**Hand-over note: spot welder for body repair shops**

I have been round five body shops with our dealer. They weld patches, sills and door skins, and want a portable spot welding gun. One person carries it to the car, clamps the joint with one hand and steadies the panel with the other. There is no compressed air at most bays.

What they need:
- Welds two lapped steel sheets, from 0.6 + 0.6 mm to 2 + 2 mm.
- Tip force adjustable from 550 N or less for thin sheet to at least 1,000 N for the thickest, with no more than 300 N from the hand.
- Reaches a spot 100 mm in from the edge of a flat sheet. Tips open at least 20 mm, to pass over flanges.
- Without the cord, at most 550 mm long, 115 mm wide and 220 mm high when clamped, to get into door openings. At most 12.5 kg.
- Runs from 110 to 120 V, 60 Hz, single phase, through NEMA L5-30 outlets behind 25 A delayed fuses.
- Set by sheet thickness, with a small time correction, and steady or pulsed current. Nobody wants to work out cycles.
- Fires only when the joint is clamped, and once per squeeze. Stops itself when too hot. All metal within reach is earthed.
- Stands by itself on a bench. Takes the shops' M8 eye for hanging it up between jobs, and their M8 side handle on either side.
- Tips are replaced and lined up in the shop with ordinary tools.

Use is indoors and dry, with dust, spatter and knocks. Work comes in runs of spots with pauses between.

We expect 3,000 a year. It is a middle-priced tool: it must last, but it competes on price.

We have machining, sheet metal, painting, assembly and electrical test in house, and the usual suppliers for castings, forgings, mouldings, extrusions, springs, windings, circuit boards, plating and labels.

The designer's answer:

**What a weld asks for**

Two sheets of 2 mm need several thousand amperes for about a second, under 1,000 N or more. I design the force setting to reach 1,180 N. The frame flexes, and that can raise the force to an estimated 1,300 N, so I size the loaded pieces for 1,300 N.

**Why the transformer shapes the gun**

A floor transformer would make the gun light, but 2 m of cable out and back in 170 mm² copper has 0.41 mΩ. At 6,000 A that loses 2.5 V, more than the transformer gives. Cable of 500 mm² would weigh 18 kg. So the transformer stays in the gun, with a short loop.

It needs about 48 cm² of iron. A square leg would be 69 mm wide and its laminations 207 × 173 mm. Across the gun they break the 115 mm limit; upright along it they leave only 47 mm of the height for case, fingers and handle. I use small EI-84 laminations in a stack 180 mm long: a core 70 mm wide and 84 mm high that lies along the body.

The primary has 54 turns and the secondary one, which gives 2.04 V at 110 V and 2.22 V at 120 V. At 120 V the iron carries 120 / (4.44 × 60 × 54 × 0.0048) = 1.7 T. For 2.3 V at 110 V I would need 48 turns, and 120 V would then drive the core to nearly 2 T, into saturation. I accept the lower voltage.

I estimate 6,300 to 6,900 A, or about 120 A from the mains. The secondary is a 38 × 5 mm copper bar. At 6,500 A for 1.2 s it warms by about 7 K, so runs of spots set the limit, not a single weld. A 90 °C thermostat on the bar blocks firing.

**Jaws that close nearly square**

The lower arm is fixed and the upper one rocks. A sliding upper arm would land squarer, but its guide would take 1,000 N at more than 100 mm. The rocker's pin lies 130 mm behind the tips and 4.5 mm above their meeting plane. Over the last 4 mm of closing, the tip moves sideways by less than 0.1 mm. Ten degrees of rocking opens the tips by 22 mm.

The arms are 20 mm drawn copper. At the socket mouth, 1,300 N × 83 mm / 785 mm³ = 137 MPa, which soft copper would not bear. Each arm sits in a slit socket with an M6 pinch screw, so it can slide and turn to line up the tips. The sockets belong to forged brass holders.

**1,000 N from one hand**

A plain lever on the rocker would need 1,000 × 130 / 300 = 433 mm to the hand. It would end about 575 mm behind the arms' front ends, beyond the length limit. So the lever turns a 22 mm crank, which pushes the rocker through two 26.5 mm links. Crank and links come nearly into line as the tips meet, but stop 14 degrees short, so they don't lock.

A rigid toggle would give a different force on every thickness. I therefore tie lever and crank together with preloaded disc springs. The sheets stop the crank, and the lever goes on until it lands on the handle: 6 degrees on bare tips, 15 on 2 + 2 mm. Thick sheets stop the toggle earlier, where it multiplies less, but they also compress the springs more. The two effects nearly cancel. On 2 + 2 mm the springs give 2,600 × 12/14 × 61/130 = 1,050 N before friction. With friction I expect 780 to 870 N on any sheets.

A coil spring in the same 20 mm, of 5 mm wire, would see 1,070 MPa at the top setting's 3.5 kN or so, before counting its curvature. The stack of 16 packs of three discs fits. A nut on the pull rod sets the preload, and with it 470 to 1,180 N at the tips. A hexagon key reaches it along the lever.

**Keeping the current out of the pins**

The lower holder stands on 2 mm of phenolic laminate, with insulating bushes round its screws. Otherwise the head would short the loop. The upper holder is fed by a flexible lead of 24 braids, 3 mm each, 170 mm² in all. It hangs in a U whose inner layer bends on 8 mm, or 2.7 braid diameters. The loop is earthed at the rocker only, so no weld current crosses the pins.

**Firing at the right moment**

A finger on the lever enters a hole in the handle and presses a microswitch 4 degrees after bare tips meet, 2 before the lever lands. The timer fires a 150 A triac once and waits for release. Three keys step through 2 modes, 6 thicknesses and 5 time corrections, shown by 13 lamps.

**How the pieces are made at 3,000 a year**

- The head is die-cast A380 with side walls of about 3.5 mm. It opens to the rear for its slide, and its pin holes are cut in line. The foot is die-cast too. Both are masked before painting and stay bare where they meet.
- The case is two ABS V0 mouldings, parted on the middle plane, with 2.5 mm walls and cored bosses.
- The lever is glass-filled nylon, an open channel with ribs.
- The holders are hot forged with 3 to 4 degrees of draft, and machined only where they fit or conduct.
- Crank, links and plates are cut from sheet or plate. Pins and pull rod are turned from 42CrMo4.
- The electrodes are turned from copper, in the hard chromium-zirconium grade.
- The heat sink is a sawn extrusion.

Laminations, coil, flexible lead, disc springs, triac, switch, thermostat, cord fittings and fasteners are bought.

**Order of assembly**

1. Secondary, primary and core are nested, impregnated and flash-tested. The lower holder and the lead are screwed on.
2. Crank, pull rod, disc springs, lever, links and upper holder are joined on the bench, put into the head from the rear and pinned. Two return springs, which open the jaws, are hooked in.
3. The transformer slides in, and two tie rods clamp it between head and rear plate. The sole screws then hold foot and lower holder, and the lead's free end is screwed to the upper holder.
4. Heat sink, triac, earth wires, case halves with switch and board, and films follow.
5. Arms and electrodes go in last. The tips are lined up with the jaws closed.

**Check against the brief**

- Sheets from 0.6 + 0.6 to 2 + 2 mm: the tips clamp them all. Weld quality is to be tested, above all on 2 + 2 mm, because the voltage is modest.
- Tip force: 470 to 1,180 N calculated; to be tested.
- Hand force: an estimated 250 N at most, if the upper electrode is set back 3 mm for the top setting on 2 + 2 mm; to be tested. At 250 N the hand sits at least 2,600 × 12 / 250 = 125 mm from the lever's pin, where the lever travels 2 × 125 × sin 21° = 90 mm. With the depth of lever and handle, the open grip there is over 120 mm. If one hand can't span that on a mock-up, the stroke must shrink.
- Reach: met, about 116 mm to the head at sheet height.
- Opening: met, 22 mm.
- Size: about 495 × 101 × 198 mm when clamped, as drawn. That leaves 55 mm of length for the contactor; to be checked once it is placed.
- Mass: 11.8 kg as drawn. That leaves 0.7 kg for the contactor and the thicker head; to be weighed.
- Supply: voltage and plug met. Whether a 25 A delayed fuse rides through 120 A bursts is to be tested.
- Settings, one weld per squeeze and heat cut-out: provided for; to be tested. But switch and thermostat lie in series: if the bar cools while the lever is held, the timer sees a new squeeze. Each needs its own input.
- Firing only when clamped: missed at some settings. The switch senses the lever, not the tips. If the electrode is left set back by 3 mm, sheets of 0.6 + 0.6 mm are not yet gripped when it trips. A second switch in series must close only when the springs yield between lever and crank; its trip point has to be worked out.
- Earthing: wired to rear plate, head and rocker. The foot is earthed by its contact with the head. Paint between them would insulate, so both faces stay bare there. Pressed together with 1,000 N, clean A380 has about 0.035 µΩm × √(3.14 × 800 MPa / 1,000 N) = 55 µΩ, where an earth test commonly allows 0.1 Ω; to be tested.
- Standing: met, on foot and case keel. They reach from 118 to 458 mm behind the tips, and the core's middle lies at 269 mm.
- M8 eye and side handle: M8 threads are drawn in the head's top and both cheeks; their hold under the gun's 116 N and knocks is to be tested. The gun hangs tail down, because the core lies behind the eye.
- Tips: 14 mm flats, an 18 mm lock nut and 5 mm hexagon keys suit ordinary tools, and the arms adjust. Seizing is still open, as below.
- Dust, spatter and knocks: not shown. The vents open near the triac's live terminals, which need a cover against steel dust; spatter and drop tests come after.
- Life and runs of spots: not shown. The buyer must say how many spots; wear and heating then have to be worked out for them.
- Price: not costed.

Weak spots:
- The head is the tightest piece. I estimate 140 MPa at the lower window's corners at 1,180 N, so 154 MPa at 1,300 N, with local peaks past the yield of 160. It needs a load and fatigue test. First the walls round that window must be thickened, at some weight, until a new stress sum keeps the peaks below yield.
- Worn tips meet later, so thin sheets are held less firmly when the switch trips. The electrode must be reset after about 1 mm of wear.
- The force nut can be turned out past its useful range. The lever then droops, and the nut must be screwed back before welding. A stop on the pull rod must prevent that, because a drooping lever could trip both switches on open tips. At 3 N m on the key, the greased M6 thread would press on the stop with over 5 kN, too much for a small pin, so its form has to be worked out.
- The upper electrode's stem runs in the threads of both arm and lock nut, and may seize. It needs anti-seize paste and a trial after long use.
- The thermostat does not break the mains. A shorted triac is left to the supply's fuse and the plug. A contactor between triac and primary, where it leaves the board its supply, must open after each weld and on overheating; it must break 6,900 / 54 = 128 A and needs room in the case.

To the buyer: six changes are not in the model that follows: the second switch, the thicker walls of the head, the stop on the pull rod, the contactor, the thermostat's own input and the terminal cover. All six must be in before release, because they prevent burns, shocks and a broken head.

design.py (build123d, millimetres) builds the pieces and their assembly, and ends with product, the parts list, where each made piece names the folder of its shop programs. Its other words: bodies: what moves as one, the first standing still; joins: how the copies of a body hold; joints: a tree, each at 0 in the pose drawn; after: joints that move first; holds_by: the pair that keeps a setting, or hand, or load; flexible: thin and springy; stops: copies that meet at the end of a range; loops: pins that close a linkage; followers: pushed along until they touch; springs: their two ends; cables: drawn only; order: each copy with the way it comes from, and how far; show: about six seconds of the product at work; along: threaded on before the wire is fixed; in_place: wound, tied or threaded where it sits; yearly: how many are made in a year; spec: the ratings, loads, sizes and flows of such a product. Part 1 of 2:

FILE: design.py
"""Portable spot welding gun, 110 V, for steel sheet up to 2 + 2 mm.

The lever drives a crank through a preloaded stack of disc springs; crank and links form a toggle that rocks the upper arm.
Once the tips grip, the lever goes on against the springs, trips the timer's switch and lands on the handle.
So the springs, not the hand, give the tip force: as set here 780 to 870 N on any sheets, for 250 N at the hand or less.
The force nut sets 470 to 1180 N. For 1180 N on 2 + 2 mm the upper electrode is set back 3 mm, and the hand needs 240 N.
All pins, the pull rod and the discs are assembled with molybdenum grease; the figures count their friction.
"""
from functools import cache
from math import acos, atan2, cos, degrees, radians, sin, tan

from build123d import *


# Outlines are corners (x, z, radius) in side view; plans are (x, half width, radius); flanks are (half width, z, radius).
DRAFT, CORE_DRAFT, FORGE_DRAFT = 1, 1.5, 4

# Arms and electrodes, with the tips closed on x = 0
ARM_D, ARM_L, ARM_NOSE, ARM_FLAT, FLAT_END = 20, 125, 14, 6, 12
TIP_D, TIP_L, TIP_FACE, TIP_CONE, TIP_FLATS, FLATS_Z, FLATS_L = 16, 40, 3, 14, 14, 16, 10
STEM_D, UPPER_STEM, LOWER_STEM, RELIEF_D, RELIEF_L = 8, 30, 15, 6.4, 2.5
LOCK_NUT_FLATS, LOCK_NUT_H = 18, 6.8
SET_BACK, SKIRT_BORE = 3, TIP_D + 0.2  # the electrode can be screwed so far into its lock nut
LOWER_Z = 36.5
UPPER_Z = LOWER_Z + 2 * (ARM_FLAT + TIP_L) + LOCK_NUT_H

# Holders
SOCKET_X, SOCKET_D, SOCKET_L, BORE_L, SOCKET_STOCK = 83, 27, 33, 28.5, 1
PINCH_X, PINCH_Z, PINCH_HALF, LUG_H, LUG_L = 9.5, 16.5, 8, 22.5, 19
SLIT, SAW_D, SAW_X, SAW_Z = 1.5, 80, -6, 36
HUB_D, HUB_HALF, LUG_HALF, SHIM_T = 17, 32.4, 6, 1  # shims are picked to centre the tip
WEB = [(106, 138, 4), (106, 127, 6), (124, 84, 4), (137, 84, 4), (137, 138, 4)]
LINK_LUG = [(112, 130, 3), (118, 158, 9), (134, 158, 8), (137, 130, 3)]
PAD_X, PAD_Z, PAD_H = 140, 131, 17
BLOCK = [(112, 17.5, 3), (164, 16, 3), (164, 38.5, 3), (133, 38.5, 5), (124, 50, 5), (112, 50, 3)]
BLOCK_HALF, SEAT_X, SEAT_SCREW_X = 17.5, 135, 144
FLANGE, FLANGE_HALF = (117, 134, 16.5, 29, 3), 22.5  # bears on the floor beside the head's walls
TAP_DEPTH, TAP_DRILLED, INSULATOR_T, BUSH_FLANGE = 13.6, 15.2, 2, 1.5
SOLE_SCREWS, SOLE_HOLES_Z = [(128, 0), (154, -8), (154, 8)], 18.5
SOLE_FRONT, SOLE_RELIEF = 120, 0.3  # the sole is relieved in front, to keep the load off the window's corners

# Linkage
ROCKER_PIVOT, LEVER_PIVOT = Vector(130, 0, 87), Vector(166.5, 0, 173.5)
ROCKER_OPEN, LEVER_OPEN, LEVER_SLOPE, THICKEST = 10, 42, 38, 4
PIN_D, LEVER_PIN_D, PIN_PLAY = 8, 12, 0.06
ROCKER_EYE = Vector(-4, 0, 62)  # from its pivot
CRANK_R, CRANK_T, CRANK_EYE_D = 22, 12, 20
LINK_L, LINK_W, LINK_T, LINK_Y = 26.5, 16, 3, 6.5
CLIPS = {8: (7.6, 0.8), 12: (11.5, 1)}  # DIN 471: groove diameter, ring thickness
SPRING_D, SPRING_WIRE, SPRING_Y, HOOK_D, HOOK_W = 11, 1.4, 19.7, 6, 2
STOP_PIN_L = 62


def polar(radius, angle):
    return Vector(radius * cos(radians(angle)), 0, radius * sin(radians(angle)))


def bearing(way):
    return degrees(atan2(way.Z, way.X))


def rocker_pin(opening):
    return ROCKER_PIVOT + ROCKER_EYE.rotate(Axis.Y, opening)


def crank_angle(opening):
    span = rocker_pin(opening) - LEVER_PIVOT
    return bearing(span) + degrees(acos((CRANK_R**2 + span.length**2 - LINK_L**2) / (2 * CRANK_R * span.length)))


LINK_FRONT = rocker_pin(ROCKER_OPEN)
LINK_REAR = LEVER_PIVOT + polar(CRANK_R, crank_angle(ROCKER_OPEN))
CRANK_EYE = polar(CRANK_R, crank_angle(ROCKER_OPEN) - LEVER_SLOPE)
STOP_PIN = LINK_REAR + polar((CRANK_EYE_D + PIN_D) / 2, -25)
STROKE = crank_angle(ROCKER_OPEN) - crank_angle(0)  # bare tips meet 14 degrees short of dead centre, and 4 before the switch trips
THICK_STROKE = crank_angle(ROCKER_OPEN) - crank_angle(degrees(THICKEST / ROCKER_PIVOT.X))

# Lever, with its pin at the origin and its pull rod along x. Rows: x, half width, height of the shoulder, its radius
LEVER_ROWS = [(-19, 17, 13, 2), (2, 17, 17.5, 2), (22.5, 17, 23, 2), (43, 17, 25.5, 2), (64, 17, 26, 2.5), (85.5, 17, 25.5, 3), (106.5, 16.5, 24, 3.5),
              (128, 16, 21.5, 4), (149, 15.5, 19, 4), (170, 15, 15.5, 4), (189.5, 14, 12, 4.5), (206, 13, 10, 5), (222, 11.5, 12.5, 5), (239, 10, 16, 5)]
SKIRT = [(-13, 0, 0), (-12, -13.5, 11), (15, -11, 30), (45, -0.5, 90), (115, 5, 400), (165, 2, 200), (214, -4, 3), (217.5, 1, 3), (255, 11.5, 0)]
LEVER_NOSE = [(-13, 0, 0), (-12.5, 7.5, 10), (2, 17, 0), (11, 40, 0)]
LEVER_WALL, CROWN, LEVER_BORE, SPACER_Y = 3, 2, LEVER_PIN_D + 0.1, 17.9
SLOT_X, SLOT_L, SLOT_W, SLOT_Z = 37, 37, 5, 20.3
BULKHEAD_X, BULKHEAD_T, BULKHEAD_Z, BULKHEAD_HOLE = 29.5, 4.5, -5, 8.6
STRUT_Y, STRUT_T, STRUT_Z, RIB_T, FINGER_Z, FINGER_L, LANDING_Z, KEY_WAY = 8.9, 2.2, -9, 1.8, -14.3, 10.3, 0.75, 7
PULL_X, FORCE_Z, PULL_PIN_D, PULL_HOLE, HORN_R, FORK_W, FORK_Z = 1.5, 12, 4, 4.1, 4.2, 6, 4
PULL_PIN_L = 14  # the lever's struts keep it in both cheeks of the fork
PULL_D, PULL_NOSE, TONGUE_T, TONGUE_L, COLLAR_D, COLLAR_L = 8, 4.5, 5, 15.5, 10, 3
PULL_THREAD_D, PULL_THREAD_L, PULL_RELIEF_D, PULL_RELIEF_L = 6, 8, 4.7, 2
DISCS_D, DISCS_FREE, DISCS_L, WASHER_T, SEAT_T = 20, 56.8, 55.3, 1.6, 2
POINTER_T, POINTER_W, POINTER_H, POINTER_RISE, POINTER_L, POINTER_TOP = 0.8, 3.5, 16, 10.4, 43, 15.5
POINTER_HALF = 13.7  # its plate slides between the lever's walls, which keep it from turning with the nut
NUT_D, NUT_L, NUT_BORE, NUT_SOCKET, NUT_KEY, NUT_IN, NUT_OUT = 13, 18, 8.2, 5, 5.1, 1.5, 1.2
PULL_EYE = BULKHEAD_X - WASHER_T - PULL_X
PULL_STEM = WASHER_T + BULKHEAD_T + SEAT_T + DISCS_L + POINTER_T + NUT_OUT
LEVER_RIBS = [(PULL_X + PULL_EYE + PULL_STEM + NUT_L, 6), (155, 7), (180, 5), (203, 2)]  # the first stops the force nut
SWITCH_X, SWITCH_Z, SWITCH_T, PLUNGER_X, PLUNGER_TOP, PLUNGER_TRAVEL = 194, 150.8, 5.3, 4, 8.2, 3
SWITCH_SCREWS = [(SWITCH_X + x, SWITCH_Z) for x in (-6.5, 6.5)]

# Head
HEAD_WALL, DECK_Z, BASE_Z, CHIN_Z, FLOOR_X, FLOOR_Z = 3.5, 114.5, 6.5, 9.8, 140, 17.1
SEAM_X, SEAM_ANGLE, NECK_X = 180, 30, 171
BROW = [(99, 124.5, 30), (98.5, 150, 150), (104, 186, 18), (156, 190, 8), (NECK_X, 177, 6), (NECK_X, 94.5, 6), (112.5, 94.5, 6)]
BROW_PLAN = [(80, 28.5, 0), (175, 31, 0)]
BROW_ROOM = [(102.5, 125.5, 26), (102, 150, 146), (107, 182.5, 14), (152, 186, 0), (155.5, 188.5, 0), (155.5, 200, 0), (300, 205, 0), (300, 86, 0), (118, 91, 0)]
CHEEK = [(103.5, DECK_Z, 5), (130.5, 54.5, 120), (166, BASE_Z, 7), (280, BASE_Z, 6), (280, DECK_Z, 6)]
CHEEK_PLAN = [(90, 30.5, 0), (142, 45.5, 150), (185, 49.5, 300), (290, 50.5, 0)]
CHEEK_ROOM = [(110, 109, 3), (132.5, 58, 110), (167.5, 12, 4), (300, 9, 3), (300, 113.5, 3)]
CHEEK_ROOM_PLAN = [(90, 27, 0), (142, 42, 146), (180, 46, 200), (310, 48.5, 0)]
CHIN = [(104, 57, 4), (118, 65, 18), (124, 84, 4), (172, 84, 4), (172, CHIN_Z, 4), (114, CHIN_Z, 5)]
CHIN_PLAN = [(95, 27, 0), (125, 29, 100), (180, 38, 0)]
RECESS = [(90, 96, 0), (150, 94, 10), (183, 29, 11), (90, 26, 0)]
RECESS_Y, RECESS_SLOPE = 37.5, 30
UPPER_WINDOW = [(15, 104, 4), (18.5, 124, 30), (18.5, 172, 10)]
LOWER_WINDOW_X, LOWER_WINDOW_Y, LOWER_WINDOW_TOP = 102, 20.5, 54.5  # its sill is level with the floor
EAR_D, EAR_Y, RIB_Y = 23.5, 39, 35
TAB_Y, TAB_PAD_Y, TAB_SEAT, TAB_SCREWS = 31, 34, 35.7, [(185, 128.5), (185, 143.5)]
TAB_LUG = [(166, 119, 3), (195, 119, 3), (195, 147.5, 3), (183.5, 147.5, 1), (182, 154.5, 3), (166, 154.5, 3)]
BOND, BOND_Y = (185, 136), 27.6  # the head's earth screw
TAB_PAD = [(178, 122, 5), (192, 122, 5), (192, 150, 5), (178, 150, 5)]
TOE_SCREW, TOE_Y, TOE_SEAT = (251, 13.5), 39.5, 47
EYE_X, GRIP_HOLE, LOCK_HOLE = 136.5, (171.5, 81), (150, 167)
EJECTOR_MARKS = [(111, 174, 29.3), (181, 95, 49), (218, 36, 49.8)]
BUSH_HOLE_D, ROD_HOLE_D = 9, 5.5
ROD_Y, ROD_X, ROD_L, ROD_SEAT = 42.5, 168.5, 201, 173.5
FOOT_X, FOOT_L, FOOT_PLATE_L, FOOT_PLATE_Z, RAIL_Y, FOOT_RIBS = 117, 62, 45, 6.8, 19, 14
FOOT_STEP = [(FOOT_PLATE_L + 0.5, FOOT_PLATE_Z, 0), (FOOT_PLATE_L + 3, BASE_Z - 0.5, 0)]
FOOT_RECESS, LEDGE_L = 1.5, 12

# Transformer: EI-84 laminations, 48 cm2 of iron, 54 turns to 1. At 60 Hz, 110 to 120 V give 2.0 to 2.2 V at 1.6 to 1.7 T
CORE_X, CORE_L, CORE_Z, LEG = 179, 180, 63, 14
CORE_END = CORE_X + CORE_L
BAR_T, BAR_W, BAR_IN, BAR_BEND, BAR_REAR, BAR_FREE, TAPE_T = 5, 38, 22, 8, CORE_END + 10, 70, 0.5
COIL_T, COIL_W, COIL_PLAY, COIL_LEAD_Y, COIL_LEAD_Z, COIL_LEAD_L = 6.5, 41, 0.3, -22.5, (-4, -12), 32
RISER_X, RISER_TOP, RISER_SCREW_Z, LEAD_SCREW_Y, SEAT_HOLE_D = 165, 117.5, 110.5, 9.5, 8
LEAD_T, LEAD_W, CLAMP_T, CLAMP_H, NUT_PLATE_T = 6, 36, 3, 14, 6
BRAID_D, LEAD_BEND_Z = 3, 87  # the lead's braids, and the middle of its U
PLATE_T, EARTH, CLIP_X = 5, (-20, 36), 210
SINK_Y, SINK_H, SINK_L, SINK_T, SINK_SCREWS, TRIAC_X = 22, 60, 70, 6, [(33.5, -22), (33.5, 22)], 33

# Case
WALL, CASE_HALF, SEAM_GAP = 2.5, 50, 0.3
CORD_D, CORD_X, CORD_Z, GROMMET_D, GRIP_X, GRIP_PITCH, GRIP_Y = 11, 479, 120, 14, 446, 20, 3.5
BODY = [(150, BASE_Z, 6), (472, BASE_Z, 7), (472, 117, 6), (150, DECK_Z, 6)]
KEEL = [(280, 0, 4), (462, 0, 4), (462, 20, 4), (272, 20, 4)]
SHOULDER = [(328, 100, 6), (328, 141.5, 6), (471, 131, 6), (471, 100, 6)]
SHOULDER_FLANK = [(49, 90, 0), (49, 131, 8), (25, 150, 0)]
BACK_FLANK = [(55, 40, 0), (55, 109, 0), (-4, 144, 0)]
HANDLE = [(186, 104, 8), (186, 158, 9), (205, 166, 50), (258, 169.5, 300), (340, 158, 500), (425, 136, 8), (425, 118, 8), (338, 118, 8),
          (338, 139, 4), (280, 147.5, 400), (214, 149, 12), (214, 104, 8)]
HUMP = [(370, 122, 5), (395, 154, 5), (425, 161.5, 5), (475, 143.5, 5), (CORD_X, 131, 20), (CORD_X, 107, 5), (370, 107, 5)]
HUMP_RECESS = [(421, 136, 2), (473, 132.5, 2), (471, 140, 2), (426, 155.5, 3), (413, 150, 2)]
POST = [(150, 100, 5), (240, 100, 5), (240, 111, 5), (214, 124, 24), (211, 147, 12), (199, 159, 6), (150, 159, 5)]
POST_PLAN = [(140, 33.7, 0), (197, 33.7, 15), (250, 15, 0)]
RAMP = [(150, 100, 5), (252, 100, 5), (252, 112, 5), (226, 115, 20), (212, 132, 5), (150, 132, 5)]
RAMP_FLANK = [(49, 90, 0), (49, 109, 4), (5, 127, 0)]
HANDLE_HALF, SCREW_SEAT = 16, 4
CASE_SCREWS = [(288, 155.5), (406, 145.5), (460, 99.5), (460, 25), (341, 14)]  # the bosses keep clear of the walls
LABEL, LABEL_AT = (54, 22, 4), (311, 62.5)
TOP_LABEL, TOP_LABEL_AT = (80, 38, 2), (284, 23)
PANEL, PANEL_AT = (85, 85, 5), (410, 61.5)
FILM, FILM_RECESS, WINDOW_FILM = 0.3, 0.4, 0.2
PANEL_PITCH, LAMP_PITCH, KEY_D, KEY_RISE, WINDOW_D = 29, 8.5, 13, 0.8, 5
LAMP_HOLE_D, KEY_HOLE_D = 5.6, 9.5
KEYS = [(k * PANEL_PITCH, -27.5) for k in (-1, 0, 1)]
LAMP_COLUMNS = [[(-4 + k * PANEL_PITCH, -14.5 + n * pitch) for n in range(count)] for k, count, pitch in ((-1, 2, 10.5), (0, 6, LAMP_PITCH), (1, 5, LAMP_PITCH))]
LAMPS = sum(LAMP_COLUMNS, [])
BOARD, BOARD_T, BOARD_Y = (-40, 40, -46, 60), 1.6, 39.5
BOARD_SCREWS = [(-14.5, -40), (14.5, -40), (-35, 18), (35, 26)]
BOARD_PADS = {**{net: (-4 + 7.62 * k, 54) for k, net in enumerate(("L", "N", "MT2", "GATE"))}, "TRIGGER": (-35, 31), "GND": (-35, 28.5)}
PLUG_AT = (700, 85, 23)


def outline(corners, inset=0):
    """A face from corners (u, v, radius), moved in by inset."""
    with BuildSketch() as sketch:
        with BuildLine():
            Polyline([c[:2] for c in corners], close=True)
        make_face()
        for u, v, radius in corners:
            if radius:
                fillet(sketch.vertices().sort_by_distance((u, v, 0))[0], radius)
        if inset:
            offset(amount=-inset)
    return sketch.face()


def oblong(u0, u1, v0, v1, radius=0):
    return [(u0, v0, radius), (u1, v0, radius), (u1, v1, radius), (u0, v1, radius)]


def symmetric(corners):
    return corners + [(-u, v, radius) for u, v, radius in reversed(corners) if u]


def prism(plane, corners, length, taper=0, inset=0):
    """An outline drawn out from a plane, narrowing by taper."""
    with BuildPart() as body:
        extrude(outline(corners, inset), length)
        if taper:
            draft(body.faces().filter_by(Plane.XY, reverse=True), Plane.XY, taper)
    return plane.location * body.part


def side(y):
    """The side view, y out from the middle toward the viewer."""
    return Plane.XZ.offset(y)


def plan(corners, inset=0):
    """All that lies inside a plan's half widths."""
    edge = [(x, inset - half, radius) for x, half, radius in corners]
    return prism(Plane.XY, [*edge, (edge[-1][0], 5, 0), (edge[0][0], 5, 0)], 220)


def flank(corners, x, slope, inset=0):
    """All that lies inside a flank, given at x, which rises toward the rear by slope."""
    edge = [(-half, z, radius) for half, z, radius in corners]
    plane = Plane(Pos(x, 0, DECK_Z) * Rot(0, -slope, 0) * Pos(-200, 0, -DECK_Z) * Plane.YZ.location)
    return prism(plane, [*edge, (10, edge[-1][1], 0), (10, edge[0][1], 0)], 400, inset=inset)


def slab(corners, half, edge, inset=0, trim=None, taper=DRAFT):
    """The near half of a body: its side view drawn out with draft, trimmed, and rounded at its outer edges."""
    with BuildPart() as body:
        add(prism(side(0), corners, half - inset, taper, inset))
        if trim:
            add(trim, mode=Mode.INTERSECT)
        if edge:
            fillet([e for e in body.edges() if e.bounding_box().max.Y < -1], max(edge - inset, 0.8))
    return body.part


def peg(at, y0, y1, d, taper=DRAFT):
    """A cone across the gun at (x, z): d at y0 toward the viewer, narrowing on its way to y1."""
    end = d - 2 * abs(y1 - y0) * tan(radians(taper))
    plane = Plane((at[0], -y0, at[1]), x_dir=(1, 0, 0), z_dir=(0, y0 - y1, 0))
    return Solid.make_cone(d / 2, end / 2, abs(y1 - y0), plane) if taper else Solid.make_cylinder(d / 2, abs(y1 - y0), plane)


def xz(point):
    return point.X, point.Z


def facing(point, way):
    """A place with its z axis along way."""
    return Plane(point, x_dir=(0, 0, 1) if way[0] else (1, 0, 0), z_dir=way).location


def seam(z):
    return SEAM_X + (DECK_Z - z) * tan(radians(SEAM_ANGLE))


def floor(x):
    return FLOOR_Z + (FLOOR_X - x) * tan(radians(CORE_DRAFT))


ROCKER = Pos(ROCKER_PIVOT) * Rot(0, ROCKER_OPEN, 0) * Pos(-ROCKER_PIVOT)
LEVER = Pos(LEVER_PIVOT) * Rot(0, -LEVER_SLOPE, 0)
FLOOR = Pos(FLOOR_X, 0, FLOOR_Z) * Rot(0, CORE_DRAFT, 0)


# Head and foot

def recess(grow=0):
    """The hollow in the near cheek that leads to the tie rod's nut."""
    plane = Plane(Pos(150, grow - RECESS_Y, 0) * Rot(0, 0, -DRAFT) * Pos(-150, 0, 0) * Plane.XZ.location)
    with BuildPart() as hollow:
        add(prism(plane, RECESS, 20, -RECESS_SLOPE, -grow / 2))
        fillet(hollow.faces().sort_by(Axis.Y)[-1].edges(), 2 + grow)
    return hollow.part


def behind_seam():
    return prism(side(-60), [(seam(0), 0, 0), (300, 0, 0), (300, 117, 0), (seam(117), 117, 0)], 120)


def head_toes():
    """The two lugs for the case's lowest screws; they run forward as ribs in the head's corners."""
    with BuildPart() as toes:
        for x, corners in ((158, oblong(-TOE_Y - 1.1, -33.5, 8.5, 18.5, 0.6)), (TOE_SCREW[0] + 5, oblong(0.15 - TOE_Y, -34.8, 10.2, 17, 0.6))):
            with BuildSketch(Plane.YZ.offset(x)):
                add(outline(corners))
        loft()
        add(prism(side(0), CHEEK_ROOM, 60, inset=-0.5), mode=Mode.INTERSECT)
        mirror(about=Plane.XZ)
    return toes.part


@cache
def head_outside():
    with BuildPart() as head:
        add(slab(CHEEK, 60, 3, trim=plan(CHEEK_PLAN)))
        for body, mode in ((slab(BROW, 40, 4.5, trim=plan(BROW_PLAN)), Mode.ADD), (slab(CHIN, 45, 2.5, trim=plan(CHIN_PLAN)), Mode.ADD), (recess(), Mode.SUBTRACT)):
            add(body, mode=mode)
            fillet([e for e in head.new_edges if e.center().Y < -1], 1.5)
        add(slab(oblong(NECK_X - 6, NECK_X, 105, 170, 2), RIB_Y, 1))
        with BuildPart() as ear:
            add(peg(xz(LEVER_PIVOT), 0, EAR_Y, EAR_D))
            fillet(ear.edges().sort_by(Axis.Y)[0], 1.5)
        add(slab(TAB_LUG, TAB_Y, 0.8))
        add(prism(side(TAB_Y), TAB_PAD, TAB_PAD_Y - TAB_Y, 5, WALL + 0.2))
        add(behind_seam(), mode=Mode.SUBTRACT)
        add(prism(side(RECESS_Y + 0.7), oblong(155, ROD_SEAT, CORE_Z - 6, CORE_Z + 6, 1), 15, -DRAFT), mode=Mode.SUBTRACT)
        for x, z, y in EJECTOR_MARKS:
            add(peg((x, z), y - 0.3, y + 1, 7, -10), mode=Mode.SUBTRACT)
        mirror(about=Plane.XZ)
    return head.part

@cache
def head_room():
    """The head's inside, which widens toward the rear."""
    chin = [(108, 54.5, 1), (121, 62, 20), (127, 80, 1), (185, 82, 1), (185, floor(185), 1), (116.5, floor(116.5), 1)]
    upper = [BROW_PLAN[0], (310, BROW_PLAN[0][1] + 230 * tan(radians(CORE_DRAFT)), 0)]
    with BuildPart() as room:
        add(slab(CHEEK_ROOM, 60, 1.5, trim=plan(CHEEK_ROOM_PLAN), taper=0))
        add(recess(HEAD_WALL), mode=Mode.SUBTRACT)
        add(slab(BROW_ROOM, 40, 0, trim=plan(upper, HEAD_WALL)))
        add(slab(chin, 45, 0.8, trim=plan([*CHIN_PLAN[:-1], (190, 38, 0)], HEAD_WALL), taper=0))
        add(prism(Plane.YZ.offset(EYE_X + 8), oblong(-7, 7, 182.3, 195, 2), -44, CORE_DRAFT), mode=Mode.SUBTRACT)  # boss for the hanging eye
        # Two ribs that seat the core, and bosses for the tie rod and the side grip
        for rib, start in ((oblong(-55, -27.5, 24, 28, 1), 120), (oblong(-32, -28.7, 99.5, 120, 1), 100),
                           (oblong(-55, -36.5, CORE_Z - 7, CORE_Z + 7, 3), 160), (oblong(-55, -39, GRIP_HOLE[1] - 7, GRIP_HOLE[1] + 7, 3), 150)):
            add(prism(Plane.YZ.offset(CORE_X), rib, start - CORE_X, CORE_DRAFT), mode=Mode.SUBTRACT)
        # A ledge under the core's corner, and a lip beside it
        under, beside = CORE_Z - 3 * LEG, -2.5 * LEG - 0.2
        for rib in (oblong(-38, -32.5, 15, under, 1), oblong(-38, beside, 18, 26.5, 1)):
            add(prism(Plane.YZ.offset(CORE_X + LEDGE_L), rib, -45, CORE_DRAFT, LEDGE_L * tan(radians(CORE_DRAFT))), mode=Mode.SUBTRACT)
        mirror(about=Plane.XZ)
        add(prism(Plane.YZ.offset(94), symmetric(UPPER_WINDOW), 25, -2))
        add(prism(Plane.YZ.offset(LOWER_WINDOW_X), symmetric([(LOWER_WINDOW_Y, floor(LOWER_WINDOW_X), 3), (LOWER_WINDOW_Y, LOWER_WINDOW_TOP, 2)]), 17, -CORE_DRAFT))
    return room.part


# Holes through both walls of the head: place, size, finish, and the half width there
CROSS_HOLES = [(xz(LEVER_PIVOT), LEVER_PIN_D, "ream", EAR_Y), (xz(ROCKER_PIVOT), PIN_D, "ream", RECESS_Y), (xz(STOP_PIN), PIN_D, "ream", TAB_Y),
               (LOCK_HOLE, 5, "drill", TAB_Y), (GRIP_HOLE, 8, "tap", 48.5), (TOE_SCREW, 3, "tap", TOE_Y), *((at, 3, "tap", TAB_PAD_Y) for at in TAB_SCREWS)]


def make_head():
    with BuildPart() as head:
        add(head_outside())
        add(head_room(), mode=Mode.SUBTRACT)
        add(head_toes())
        with BuildPart(mode=Mode.SUBTRACT):
            add([peg(at, -60, 60, d, 0) for at, d, *_ in CROSS_HOLES])
            add(peg(BOND, 0, 60, 4, 0))
            with Locations((EYE_X, 0, 185)):
                Cylinder(4, 20)  # M8 for a hanging eye
            with Locations([(x, y, CHIN_Z) for x, y in SOLE_SCREWS]):
                Cylinder(BUSH_HOLE_D / 2, 16)
            with Locations([facing((ROD_SEAT, y, CORE_Z), (1, 0, 0)) for y in (-ROD_Y, ROD_Y)]):
                Cylinder(ROD_HOLE_D / 2, 12)
    return head.part


def foot_recess():
    """Room for the sole screws' washers."""
    return prism(Plane.XY.offset(FOOT_PLATE_Z), oblong(2.3, FOOT_PLATE_L + 0.4, 2.2 - RAIL_Y, RAIL_Y - 2.2, 2), FOOT_RECESS, 5)


def make_foot():
    """Two ribbed rails under a plate, whose top follows the draft of the head's chin."""
    half = RAIL_Y + 5.5
    with BuildPart() as foot:
        add(prism(Plane.XY.offset(FOOT_PLATE_Z), oblong(0, FOOT_PLATE_L, -half, half, 2), 4, 3))
        for s in (-1, 1):
            add(prism(Plane.XY, oblong(1, FOOT_L, s * RAIL_Y - 1.5, s * RAIL_Y + 1.5, 1), FOOT_PLATE_Z, -3))
            for k in range(5):
                x = 1.5 + k * FOOT_RIBS
                add(prism(Plane.XY, oblong(x, x + 2, s * (RAIL_Y + 2.5) - 2.5, s * (RAIL_Y + 2.5) + 2.5, 0.8), FOOT_PLATE_Z, -3))
        add(prism(Plane.YZ, symmetric([(0, CHIN_Z, 0), (30, CHIN_Z + 30 * tan(radians(DRAFT)), 0), (30, 20, 0)]), FOOT_L), mode=Mode.SUBTRACT)
        add(prism(side(-30), [*FOOT_STEP, (70, FOOT_STEP[-1][1], 0), (70, FOOT_PLATE_Z, 0)], 60), mode=Mode.SUBTRACT)
        add(foot_recess(), mode=Mode.SUBTRACT)
        with Locations([(x - FOOT_X, y, FOOT_PLATE_Z + 2) for x, y in SOLE_SCREWS]):
            Cone(BUSH_HOLE_D / 2, BUSH_HOLE_D / 2 + 0.3, 4, mode=Mode.SUBTRACT)
    return foot.part


# Case

def case_body(inset, panel):
    with BuildPart() as body:
        add(slab(SHOULDER, 60, 4, inset, flank(SHOULDER_FLANK, SHOULDER[0][0], -4.5, inset)))
        if not panel:
            add(flank(BACK_FLANK, SHOULDER[0][0], 15, inset), mode=Mode.INTERSECT)
        add([slab(BODY, CASE_HALF, 4, inset), slab(KEEL, 36, 3, inset), slab(HANDLE, HANDLE_HALF, 6, inset), slab(HUMP, HANDLE_HALF, 3.5, inset),
             slab(POST, 45, 3, inset, plan(POST_PLAN, inset)),
             slab(RAMP, 60, 0, inset, flank(RAMP_FLANK, SEAM_X, 4, inset)),
             slab(TAB_PAD, TAB_PAD_Y + WALL, 0, inset, taper=0) if inset else slab(TAB_PAD, TAB_PAD_Y + 3.5, 1, -0.6)])
    return body.part


def recessed(size, at):
    return oblong(at[0] - size[0] / 2, at[0] + size[0] / 2, at[1] - size[1] / 2, at[1] + size[1] / 2, size[2])


def on_panel(points):
    return [(PANEL_AT[0] + u, PANEL_AT[1] + v) for u, v in points]


@cache
def case_outside(panel):
    """A solid half of the case, on the near side: the one with the panel, or the other before it is mirrored."""
    neck, deck = NECK_X + SEAM_GAP, DECK_Z + SEAM_GAP
    with BuildPart() as case:
        add(case_body(0, panel))
        add(prism(side(0), [(seam(-5) + SEAM_GAP, -5, 0), (500, -5, 0), (500, 200, 0), (neck, 200, 0), (neck, deck, 0), (seam(deck) + SEAM_GAP, deck, 0)], 60, 0.6), mode=Mode.INTERSECT)
        add([peg(at, SCREW_SEAT if panel else 13, 55, 7.2, -0.6) for at in CASE_SCREWS], mode=Mode.SUBTRACT)
        for at, y, seat, d in (*((at, TAB_PAD_Y, TAB_SEAT, 8.5) for at in TAB_SCREWS), (TOE_SCREW, TOE_Y, TOE_SEAT, 6.4)):
            add(peg(at, seat, 55, d, -DRAFT), mode=Mode.SUBTRACT)
            add(peg(at, y, 55, 3.4, -DRAFT), mode=Mode.SUBTRACT)
        add(prism(side(HANDLE_HALF - 0.8), HUMP_RECESS, 1, -5), mode=Mode.SUBTRACT)
        if panel:
            for size, at, depth in ((PANEL, PANEL_AT, FILM_RECESS + WINDOW_FILM), (LABEL, LABEL_AT, FILM_RECESS)):
                add(prism(side(CASE_HALF - depth), recessed(size, at), 1, -10, -0.3), mode=Mode.SUBTRACT)
            add([peg(at, CASE_HALF - WALL, 55, d, -DRAFT) for places, d in ((LAMPS, LAMP_HOLE_D), (KEYS, KEY_HOLE_D)) for at in on_panel(places)], mode=Mode.SUBTRACT)
        else:  # vents beside the heat sink
            add([prism(side(CASE_HALF - WALL), oblong(385, 440, z, z + 2.5, 1), 4, -3) for z in (20, 26, 32, 92, 98, 104)], mode=Mode.SUBTRACT)
    return case.part


@cache
def case_room(panel):
    """The inside of that half, less its bosses and ribs."""
    with BuildPart() as room:
        add(case_body(WALL, panel))
        add(slab(oblong(160, 183, 150, 165, 2), 14, 1))  # notch for the crank
        add(slab(oblong(SWITCH_X, SWITCH_X + 9, 156, 170, 1.5), 3.5, 1))  # hole for the lever's finger; the plunger lies 4 mm down in it
        with Locations(facing((CORD_X, 0, CORD_Z), (1, 0, 0))):
            Cylinder(GROMMET_D / 2, 12)
        split(bisect_by=side(0))
        add([peg(at, 0, 55, 10.6, -0.6) for at in CASE_SCREWS], mode=Mode.SUBTRACT)
        add([peg(at, 0, 14, 4 if panel else 2.9, 0.5) for at in CASE_SCREWS])
        add(prism(side(TOE_Y), oblong(TOE_SCREW[0] - 5, TOE_SCREW[0] + 5, 0, TOE_SCREW[1] + 5, 4), 10, -DRAFT), mode=Mode.SUBTRACT)
        landing = LEVER_PIVOT.X + LEVER_RIBS[0][0] - 1
        add(prism(side(0), oblong(landing, landing + 1.5, 140, 175), HANDLE_HALF, -0.6), mode=Mode.SUBTRACT)  # rib under the lever's pad
        for x in (270, 320):  # ribs under and beside the core
            add(prism(side(0), oblong(x + 0.2, x + 1.2, 0, CORE_Z - 3 * LEG - 0.5), 49, -0.6), mode=Mode.SUBTRACT)
            for z0, z1 in ((0, 45), (81, 125)):
                add(prism(side(2.5 * LEG + 0.3), oblong(x, x + 1.4, z0, z1), 14, -0.6), mode=Mode.SUBTRACT)
        if panel:
            add([peg(at, 0, 1.7, 6.3) for at in CASE_SCREWS])
            add([peg(at, BOARD_Y, 49, 6, -DRAFT) for at in on_panel(BOARD_SCREWS)], mode=Mode.SUBTRACT)
            add([peg(at, BOARD_Y, 47.8, 2.3, 0.5) for at in on_panel(BOARD_SCREWS)])
        else:  # saddle and bosses of the cord grip; bosses of the switch
            bosses = [(GRIP_X, CORD_Z + s * GRIP_PITCH / 2) for s in (-1, 1)]
            add(prism(side(CORD_D / 2), oblong(GRIP_X - 0.7, GRIP_X + 0.7, bosses[0][1], bosses[1][1]), 45, -0.6), mode=Mode.SUBTRACT)
            add([peg(at, 0, 55, 6, -0.6) for at in bosses], mode=Mode.SUBTRACT)
            add([peg(at, 0, 10, 2.4, 0.5) for at in bosses])
            x, z = SWITCH_SCREWS[0]
            add(prism(side(4.5), oblong(x - 1, x + 1, z, z + 6), 30, -0.6), mode=Mode.SUBTRACT)
            add([peg(at, SWITCH_T / 2, 49, 5.8, -0.6) for at in SWITCH_SCREWS], mode=Mode.SUBTRACT)
            add([peg(at, SWITCH_T / 2, SWITCH_T / 2 + 9, 2.3, 0.5) for at in SWITCH_SCREWS])
    return room.part


def case_half(panel):
    with BuildPart() as case:
        add(case_outside(panel))
        add(case_room(panel), mode=Mode.SUBTRACT)
        if not panel:  # spigots that locate the other half
            add([peg(at, 0, -1.5, 6) - peg(at, 0, -1.5, 2.9, -0.5) for at in CASE_SCREWS])
    return case.part


def make_panel_case():
    return case_half(True)


def make_back_case():
    return case_half(False).mirror(Plane.XZ)


def film(size, thickness=FILM):
    with BuildPart() as label:
        with BuildSketch():
            RectangleRounded(*size)
        extrude(amount=thickness)
    return label.part


def make_side_label():
    return film(LABEL)


def make_top_label():
    return film(TOP_LABEL)


def key_domes(z):
    with BuildPart() as domes:
        with Locations([(u, v, z + KEY_RISE / 2) for u, v in KEYS]):
            Cone(KEY_D / 2, KEY_D / 2 - 0.7, KEY_RISE)
    return domes.part


def make_overlay():
    with BuildPart() as overlay:
        add(film(PANEL))
        add(key_domes(FILM))
        add(key_domes(0), mode=Mode.SUBTRACT)
        with Locations(LAMPS):
            Hole(WINDOW_D / 2)
    return overlay.part


def make_window_film():
    """The keypad's clear lower layer, which shuts the lamps' windows."""
    with BuildPart() as window:
        add(film(PANEL, WINDOW_FILM))
        with Locations(KEYS):
            Hole(KEY_HOLE_D / 2)
    return window.part


def make_board():
    with BuildPart() as board:
        with BuildSketch():
            add(outline(oblong(*BOARD)))
            with Locations(BOARD_SCREWS):
                Circle(1.6, mode=Mode.SUBTRACT)
        extrude(amount=BOARD_T)
    return board.part


# Lever and toggle

def lever_body(inset):
    """The crowned bar that the lever is cut from, round at its tip."""
    with BuildPart() as bar:
        for x, half, top, radius in LEVER_ROWS:
            half, top = half - inset, top - inset
            corners = [(half + (top + 30) * tan(radians(CORE_DRAFT)), -30, 0), (half, top, max(radius - inset, 1)), (0, top + CROWN, 2 * half)]
            with BuildSketch(Plane.YZ.offset(x)):
                add(outline(symmetric(corners)))
        loft()
        end = split(bar.faces().sort_by(Axis.X)[-1], Plane.XZ, mode=Mode.PRIVATE)
        revolve(end.faces(), Axis((x, 0, 0), (0, 0, 1)), 180)
    return bar.part


def above_skirt(front, rear):
    return prism(side(-60), [*SKIRT, *rear, *front], 120)


def lever_slot(z, taper):
    return prism(Plane.XY.offset(z), oblong(SLOT_X - SLOT_L / 2, SLOT_X + SLOT_L / 2, -SLOT_W / 2, SLOT_W / 2, 0.5), 15, taper)


@cache
def lever_outside():
    with BuildPart() as lever:
        add(lever_body(0))
        add(above_skirt(LEVER_NOSE[:0:-1], [(SKIRT[-1][0], 40, 0)]), mode=Mode.INTERSECT)
        add(lever_slot(SLOT_Z, -DRAFT), mode=Mode.SUBTRACT)
    return lever.part


def key_way():
    """A gap in the first rib, through which a hexagon key reaches the force nut."""
    x = LEVER_RIBS[0][0]
    return prism(Plane.XY.offset(-2), oblong(x - 2, x + 4, -KEY_WAY / 2, KEY_WAY / 2), 2 + FORCE_Z + KEY_WAY / 2, DRAFT)


@cache
def lever_room():
    with BuildPart() as room:
        add(lever_body(LEVER_WALL))
        add(lever_slot(15, DRAFT))
        # Room for the crank's horn, the springs' bulkhead, two struts from it to the pin, and ribs
        add(prism(Plane.XY, oblong(-15, 12, -STRUT_Y, STRUT_Y), FORCE_Z + COLLAR_D / 2 + 0.3))
        add(prism(Plane.XY.offset(BULKHEAD_Z), oblong(BULKHEAD_X, BULKHEAD_X + BULKHEAD_T, -20, 20), 35, -0.5, 0.22), mode=Mode.SUBTRACT)
        for y in (-STRUT_Y, STRUT_Y):
            add(prism(Plane.XY.offset(STRUT_Z), oblong(-9, BULKHEAD_X + 1, y - STRUT_T / 2, y + STRUT_T / 2), 35, -0.5), mode=Mode.SUBTRACT)
        add(prism(side(-12), [(12, STRUT_Z - 1, 0), (BULKHEAD_X + 2, STRUT_Z - 1, 0), (BULKHEAD_X + 2, BULKHEAD_Z, 0), (BULKHEAD_X - 3, BULKHEAD_Z, 0)], 24))
        for s in (-1, 1):  # the walls are thicker round the pin
            add(prism(Plane.XY.offset(-14), oblong(-10, 14, s * 17 - 3.8, s * 17 + 3.8), 35, -0.5), mode=Mode.SUBTRACT)
        for x, z in LEVER_RIBS:
            add(prism(Plane.XY.offset(z), oblong(x, x + RIB_T, -20, 20), 20, -0.5), mode=Mode.SUBTRACT)
        add(key_way())
    return room.part


def lever_lugs():
    """Below the skirt: two pads that land on the handle, and a finger that has then pressed the switch by 2 mm."""
    x, z = LEVER_RIBS[0]
    with BuildPart() as lugs:
        add(prism(Plane.XY.offset(z), oblong(x, x + RIB_T, -10, 10), -6, -0.5))
        split(bisect_by=Plane((x, 0, LANDING_Z), z_dir=polar(1, 88)))
        add(key_way(), mode=Mode.SUBTRACT)
        add(prism(Plane.XY.offset(FINGER_Z), oblong(BULKHEAD_X, BULKHEAD_X + BULKHEAD_T, -3, 3), FINGER_L, -DRAFT, 0.4))
    return lugs.part


def make_lever():
    with BuildPart() as lever:
        add(lever_outside())
        add(lever_room(), mode=Mode.SUBTRACT)
        add(lever_lugs())
        add(peg((0, 0), -30, 30, LEVER_BORE, 0), mode=Mode.SUBTRACT)
        with Locations(facing((BULKHEAD_X, 0, FORCE_Z), (1, 0, 0))):
            Cylinder(BULKHEAD_HOLE / 2, 10, mode=Mode.SUBTRACT)
    return lever.part


def make_crank():
    """The pull rod draws its forked horn; its eye drives the links."""
    horn, hub = Vector(PULL_X, 0, FORCE_Z), CRANK_EYE_D / 2
    rear, front = [polar(1, bearing(horn) + s * degrees(acos((hub - HORN_R) / horn.length))) for s in (-1, 1)]
    with BuildPart() as crank:
        with BuildSketch():
            SlotCenterPoint(xz(CRANK_EYE / 2), xz(CRANK_EYE), CRANK_EYE_D)
            Polygon(*map(xz, (rear * hub, horn + rear * HORN_R, horn + front * HORN_R, front * hub)), align=None)
            with Locations((PULL_X, FORCE_Z)):
                Circle(HORN_R)
                Circle(PULL_HOLE / 2, mode=Mode.SUBTRACT)
            with Locations(xz(CRANK_EYE)):
                Circle(PIN_D / 2, mode=Mode.SUBTRACT)
            Circle(LEVER_PIN_D / 2, mode=Mode.SUBTRACT)
        extrude(amount=CRANK_T)
        with Locations((0, FORK_Z, CRANK_T / 2)):
            Box(40, 20, FORK_W, align=(Align.CENTER, Align.MIN, Align.CENTER), mode=Mode.SUBTRACT)
    return crank.part


def make_pull_rod():
    """From its eye to the collar at z = 0, then the stem that guides the discs, and an M6 end."""
    nose, end, r, m = -PULL_EYE - PULL_NOSE, PULL_STEM + PULL_THREAD_L, PULL_D / 2, PULL_THREAD_D / 2
    with BuildPart() as rod:
        with BuildSketch(Plane.XZ):
            Polygon((0, nose), (r, nose), (r, -COLLAR_L), (COLLAR_D / 2, -COLLAR_L), (COLLAR_D / 2, 0), (r, 0),
                    (r, PULL_STEM), (m, PULL_STEM), (m, end - 0.7), (m - 0.7, end), (0, end), align=None)
        revolve()
        add(Pos(0, 0, PULL_STEM) * ring(PULL_D, PULL_RELIEF_D, PULL_RELIEF_L), mode=Mode.SUBTRACT)
        with Locations([(s * (TONGUE_T / 2 + 1), 0, nose + TONGUE_L / 2) for s in (-1, 1)]):
            Box(2, PULL_D, TONGUE_L, mode=Mode.SUBTRACT)
        with Locations(facing((0, 0, -PULL_EYE), (1, 0, 0))):
            Hole(PULL_HOLE / 2)
    return rod.part


def make_force_nut():
    """Turned by a 5 mm hexagon key. Screwed in, it stops on the stem's end; screwed out, on the lever's rib."""
    with BuildPart() as sleeve:
        add(ring(NUT_D, PULL_THREAD_D, NUT_L - NUT_SOCKET))
        with BuildSketch(Plane.XY.offset(NUT_L - NUT_SOCKET)):
            Circle(NUT_D / 2)
            RegularPolygon(NUT_KEY / 2, 6, major_radius=False, mode=Mode.SUBTRACT)
        extrude(amount=NUT_SOCKET)
        chamfer(sleeve.edges().filter_by(GeomType.CIRCLE).group_by(SortBy.RADIUS)[-1], 0.5)
        Hole(NUT_BORE / 2, NUT_IN + NUT_OUT)
    return sleeve.part

def pointer_plate():
    """Its sides follow the draft of the lever's walls."""
    foot = POINTER_HALF + POINTER_H * tan(radians(CORE_DRAFT))
    return outline(symmetric([(foot, -POINTER_H / 2, 0.5), (POINTER_HALF, POINTER_H / 2, 0.5)]))


def make_pointer():
    """A plate under the force nut, with a tail that runs forward over the discs and rises into the lever's slot."""
    t, rise, tip = POINTER_T, POINTER_RISE, -POINTER_L
    tail = [(0, 0, 0), (rise, 0, t), (rise, tip, 2 * t), (POINTER_TOP, tip, 0), (POINTER_TOP, tip + t, 0), (rise + t, tip + t, t), (rise + t, t, 2 * t), (0, t, 0)]
    with BuildPart() as pointer:
        add(prism(Plane.YZ.offset(-POINTER_W / 2), tail, POINTER_W))
        extrude(pointer_plate(), t)
        Hole(NUT_BORE / 2)
    return pointer.part


def make_link():
    with BuildPart() as link:
        with BuildSketch():
            SlotCenterToCenter(LINK_L, LINK_W)
            with GridLocations(LINK_L, 0, 2, 1):
                Circle(PIN_D / 2, mode=Mode.SUBTRACT)
        extrude(amount=LINK_T)
    return link.part


def clip_grooves(d, inner):
    groove, thick = CLIPS[d]
    return [(groove, -inner - thick - 0.1, thick + 0.1), (groove, inner, thick + 0.1)]


LEVER_CLIP_Y, ROCKER_CLIP_Y, LINK_CLIP_Y = EAR_Y + 0.2, RECESS_Y, LINK_Y + LINK_T + 0.2
HOOKS = [(HOOK_D, s * SPRING_Y - HOOK_W / 2, HOOK_W) for s in (-1, 1)]
# Pins: size, both ends, and grooves (diameter, start, width)
PINS = {"lever": (LEVER_PIN_D, -42.5, 42.5, clip_grooves(LEVER_PIN_D, LEVER_CLIP_Y)),
        "rocker": (PIN_D, -42, 42, clip_grooves(PIN_D, ROCKER_CLIP_Y)),
        "link": (PIN_D, -12.5, 12.5, clip_grooves(PIN_D, LINK_CLIP_Y)),
        "hook": (PIN_D, -23.5, 23.5, [*clip_grooves(PIN_D, LINK_CLIP_Y), *HOOKS]),
        "stop": (PIN_D, -STOP_PIN_L / 2, STOP_PIN_L / 2, HOOKS)}


def pin(d, start, end, grooves):
    with BuildPart() as shaft:
        with BuildSketch(Plane.XY.offset(start)):
            Circle((d - PIN_PLAY) / 2)
        extrude(amount=end - start)
        chamfer(shaft.edges().filter_by(GeomType.CIRCLE), 0.5)
        for groove, z, width in grooves:
            add(Pos(0, 0, z) * ring(d, groove, width), mode=Mode.SUBTRACT)
    return shaft.part


def make_lever_pin():
    return pin(*PINS["lever"])


def make_rocker_pin():
    return pin(*PINS["rocker"])


def make_link_pin():
    return pin(*PINS["link"])


def make_hook_pin():
    return pin(*PINS["hook"])


def make_stop_pin():
    return pin(*PINS["stop"])


def ring(outside, bore, length):
    with BuildPart() as tube:
        with BuildSketch():
            Circle(outside / 2)
            Circle(bore / 2, mode=Mode.SUBTRACT)
        extrude(amount=length)
    return tube.part


SPRING_WAY = (STOP_PIN - LINK_FRONT).normalized()
SPRING_ENDS = [[at + Vector(0, y, 0) + SPRING_WAY * (s * HOOK_D / 2) for at, s in ((LINK_FRONT, -1), (STOP_PIN, 1))] for y in (-SPRING_Y, SPRING_Y)]
SPRING_L = (STOP_PIN - LINK_FRONT).length + HOOK_D  # inside the hooks


def make_return_spring():
    return ring(SPRING_D, SPRING_D - 2 * SPRING_WIRE, SPRING_L)


# Welding loop

def socket_place(z, up):
    return Pos(SOCKET_X, 0, z) * Rot(0 if up > 0 else 180, 0, 0)


def socket():
    """An arm's socket as forged, along x, with its ribbed pinch lug upward."""
    front = -SOCKET_STOCK - 1
    with BuildPart() as forged:
        for x0, x1 in ((front, 4), (LUG_L - 4, LUG_L + 0.5)):
            add(slab(oblong(x0, x1, 0, LUG_H, 1.5), 14, 0, taper=FORGE_DRAFT))
        add(prism(Plane.YZ.offset(-5), symmetric([(SOCKET_D / 2 - 0.3, 0, 0), (SOCKET_D / 2 - 0.8, 4, 0), (PINCH_HALF + 0.5, LUG_H, 0)]), 30), mode=Mode.INTERSECT)
        add(slab(oblong(0, LUG_L - 1, 0, LUG_H, 1.5), PINCH_HALF, 0, taper=FORGE_DRAFT))
        with BuildPart() as barrel:
            with BuildSketch(Plane.YZ.offset(-5)):
                Circle(SOCKET_D / 2)
            extrude(amount=45)
            add(slab(oblong(front, SOCKET_L, -20, 20), 20, 0, taper=FORGE_DRAFT), mode=Mode.INTERSECT)
        mirror(about=Plane.XZ)
    return forged.part


def socket_cuts(up):
    """What is cut from a socket: its face, the bore, the slit and the M6 pinch screw's hole, whose head is on the far side."""
    with BuildPart() as cuts:
        add(prism(Plane.YZ, oblong(-20, 20, -20, 30), -5))
        add(facing((0, 0, 0), (-1, 0, 0)) * drilled(ARM_D, BORE_L, ARM_D - 0.3, BORE_L + 0.5))
        with BuildSketch(side(0)):
            with Locations((SAW_X, SAW_Z)):
                Circle(SAW_D / 2)
        extrude(amount=SLIT / 2, both=True)
        add(peg((PINCH_X, PINCH_Z), 0, up * 12, 6, 0))
        add(peg((PINCH_X, PINCH_Z), 0, -up * 12, 6.6, 0))
    return cuts.part


def drilled(d, depth, drill, drill_depth, point=140):
    """A blind hole, reamed or tapped to d, that ends in the drill's point."""
    with BuildPart() as hole:
        with BuildSketch(Plane.XZ):
            Polygon((0, 0), (0, -drill_depth - drill / 2 / tan(radians(point / 2))), (drill / 2, -drill_depth), (drill / 2, -depth), (d / 2, -depth), (d / 2, 0), align=None)
        revolve()
    return hole.part


@cache
def upper_forging():
    with BuildPart() as forged:
        add(slab(WEB, 12, 2, taper=FORGE_DRAFT))
        add(slab(LINK_LUG, LUG_HALF, 1.5, taper=FORGE_DRAFT))
        add(slab(oblong(PAD_X - 20, PAD_X + 2.5, PAD_Z - PAD_H / 2, PAD_Z + PAD_H / 2, 3), LEAD_W / 2, 1.5, taper=FORGE_DRAFT))
        with BuildPart() as hub:
            add(peg(xz(ROCKER_PIVOT), 0, HUB_HALF, HUB_D, 3))
            fillet(hub.edges().sort_by(Axis.Y)[0], 1.5)
        mirror(about=Plane.XZ)
        add(socket_place(UPPER_Z, 1) * socket())
    return forged.part


def make_upper_holder():
    with BuildPart() as holder:
        add(upper_forging())
        add(socket_place(UPPER_Z, 1) * socket_cuts(1), mode=Mode.SUBTRACT)
        split(bisect_by=Plane.YZ.offset(PAD_X), keep=Keep.BOTTOM)
        add([peg(xz(at), -40, 40, PIN_D, 0) for at in (ROCKER_PIVOT, ROCKER_PIVOT + ROCKER_EYE)], mode=Mode.SUBTRACT)
        with Locations([facing((PAD_X, y, PAD_Z), (1, 0, 0)) for y in (-LEAD_SCREW_Y, LEAD_SCREW_Y)]):
            add(drilled(6, TAP_DEPTH, 5, TAP_DRILLED), mode=Mode.SUBTRACT)
    return holder.part


SEAT_Z = CORE_Z - BAR_IN - BAR_T


@cache
def lower_forging():
    with BuildPart() as forged:
        add(slab(BLOCK, BLOCK_HALF, 1.5, taper=FORGE_DRAFT))
        add(slab(oblong(*FLANGE), FLANGE_HALF, 1, taper=FORGE_DRAFT))
        mirror(about=Plane.XZ)
        add(socket_place(LOWER_Z, -1) * socket())
    return forged.part


def make_lower_holder():
    with BuildPart() as holder:
        add(lower_forging())
        add(socket_place(LOWER_Z, -1) * socket_cuts(-1), mode=Mode.SUBTRACT)
        for end, relief in ((32, 0), (SOLE_FRONT - FLOOR_X, SOLE_RELIEF)):
            add(prism(Plane(FLOOR).offset(INSULATOR_T + relief), oblong(-32, end, -25, 25), -5), mode=Mode.SUBTRACT)
        add(prism(Plane.XY.offset(SEAT_Z), oblong(SEAT_X, 180, -20, 20), 10), mode=Mode.SUBTRACT)
        with Locations([(SEAT_SCREW_X, y, SEAT_Z) for y in (-LEAD_SCREW_Y, LEAD_SCREW_Y)], [facing((x, y, SOLE_HOLES_Z), (0, 0, -1)) for x, y in SOLE_SCREWS]):
            add(drilled(6, TAP_DEPTH, 5, TAP_DRILLED), mode=Mode.SUBTRACT)
    return holder.part


def make_insulator():
    """Stuck to the lower holder's sole; its tongue runs out over the window's sill."""
    edge = [(BLOCK_HALF, -29, 1), (BLOCK_HALF, -22.5, 1), (FLANGE_HALF + 1, -22.5, 1), (FLANGE_HALF + 1, 26, 2)]
    with BuildPart() as sheet:
        with BuildSketch():
            add(outline([(x, y, radius) for y, x, radius in symmetric(edge)]))
            with Locations([(x - FLOOR_X, y) for x, y in SOLE_SCREWS]):
                Circle(3.3, mode=Mode.SUBTRACT)
        extrude(amount=INSULATOR_T)
    return sheet.part


def make_arm():
    """Along x from the electrode's axis, with the flat upward."""
    with BuildPart() as arm:
        with BuildSketch(Plane.YZ.offset(-ARM_NOSE)):
            Circle(ARM_D / 2)
        extrude(amount=ARM_L)
        chamfer(arm.edges().filter_by(GeomType.CIRCLE), 0.8)
        add(prism(Plane.XY.offset(ARM_FLAT), oblong(-ARM_NOSE, FLAT_END, -10, 10), 5), mode=Mode.SUBTRACT)
        Hole(STEM_D / 2)
    return arm.part


def electrode_profile(stem):
    """(radius, z) from the face to the end of the M8 stem; the shoulder is at z = 0."""
    return [(TIP_FACE / 2, TIP_L), (TIP_D / 2, TIP_L - TIP_CONE), (TIP_D / 2, 0), (RELIEF_D / 2, 0), (RELIEF_D / 2, -RELIEF_L),
            (STEM_D / 2, -RELIEF_L), (STEM_D / 2, 1 - stem), (STEM_D / 2 - 1, -stem)]


def electrode(stem):
    with BuildPart() as tip:
        with BuildSketch(Plane.XZ):
            Polygon((0, -stem), *reversed(electrode_profile(stem)), (0, TIP_L), align=None)
        revolve()
        with Locations([(0, s * (TIP_FLATS / 2 + 1), FLATS_Z) for s in (-1, 1)]):
            Box(TIP_D, 2, FLATS_L, mode=Mode.SUBTRACT)
    return tip.part


def make_upper_electrode():
    return electrode(UPPER_STEM)


def make_lower_electrode():
    return electrode(LOWER_STEM)


def make_lock_nut():
    with BuildPart() as skirted:
        add(nut(STEM_D, LOCK_NUT_FLATS, LOCK_NUT_H))
        with Locations((0, 0, LOCK_NUT_H)):
            Hole(SKIRT_BORE / 2, SET_BACK)
    return skirted.part


def turn_of_bar(start, top, grow=0):
    """One turn round the primary, about the core's axis, from x = start on the lower leg to that height on the riser."""
    inner, outer, tight, wide = BAR_IN - grow, BAR_IN + BAR_T + grow, BAR_BEND - grow, BAR_BEND + BAR_T + grow
    rear, riser, thick = BAR_REAR - grow, RISER_X - grow, BAR_T + 2 * grow
    corners = [(start, -outer, 0), (rear + thick, -outer, wide), (rear + thick, outer, wide), (riser + thick, outer, tight),
               (riser + thick, top, 0), (riser, top, 0), (riser, inner, wide), (rear, inner, tight), (rear, -inner, tight), (start, -inner, 0)]
    return prism(side(-BAR_W / 2 - grow), corners, BAR_W + 2 * grow)


def make_secondary():
    """The holes at the lower end are wide, so that the holder can be set by a gauge from the core's face."""
    with BuildPart() as bar:
        add(turn_of_bar(SEAT_X + 1, RISER_TOP - CORE_Z))
        for y in (-LEAD_SCREW_Y, LEAD_SCREW_Y):
            with Locations((SEAT_SCREW_X, y, -BAR_IN)):
                Hole(SEAT_HOLE_D / 2, BAR_T)
            with Locations(facing((RISER_X, y, RISER_SCREW_Z - CORE_Z), (-1, 0, 0))):
                Hole(3.3, BAR_T)
    return bar.part


def two_hole_plate(thickness, hole=6.6):
    with BuildPart() as plate:
        with BuildSketch():
            RectangleRounded(CLAMP_H, LEAD_W, 2)
            with GridLocations(0, 2 * LEAD_SCREW_Y, 1, 2):
                Circle(hole / 2, mode=Mode.SUBTRACT)
        extrude(amount=thickness)
    return plate.part


def make_clamp_plate():
    return two_hole_plate(CLAMP_T)


def make_nut_plate():
    return two_hole_plate(NUT_PLATE_T, 6)


def make_rear_plate():
    with BuildPart() as plate:
        with BuildSketch():
            add(outline(symmetric([(38, -42, 4), (47, -14, 10), (47, 14, 10), (38, 42, 4)])))
            RectangleRounded(54, 58, 3, mode=Mode.SUBTRACT)
            with Locations((-ROD_Y - 5, 0), (ROD_Y + 5, 0)):
                SlotCenterToCenter(10, 5.5, mode=Mode.SUBTRACT)
            with Locations(EARTH, *SINK_SCREWS):
                Circle(2, mode=Mode.SUBTRACT)
        extrude(amount=PLATE_T)
    return plate.part
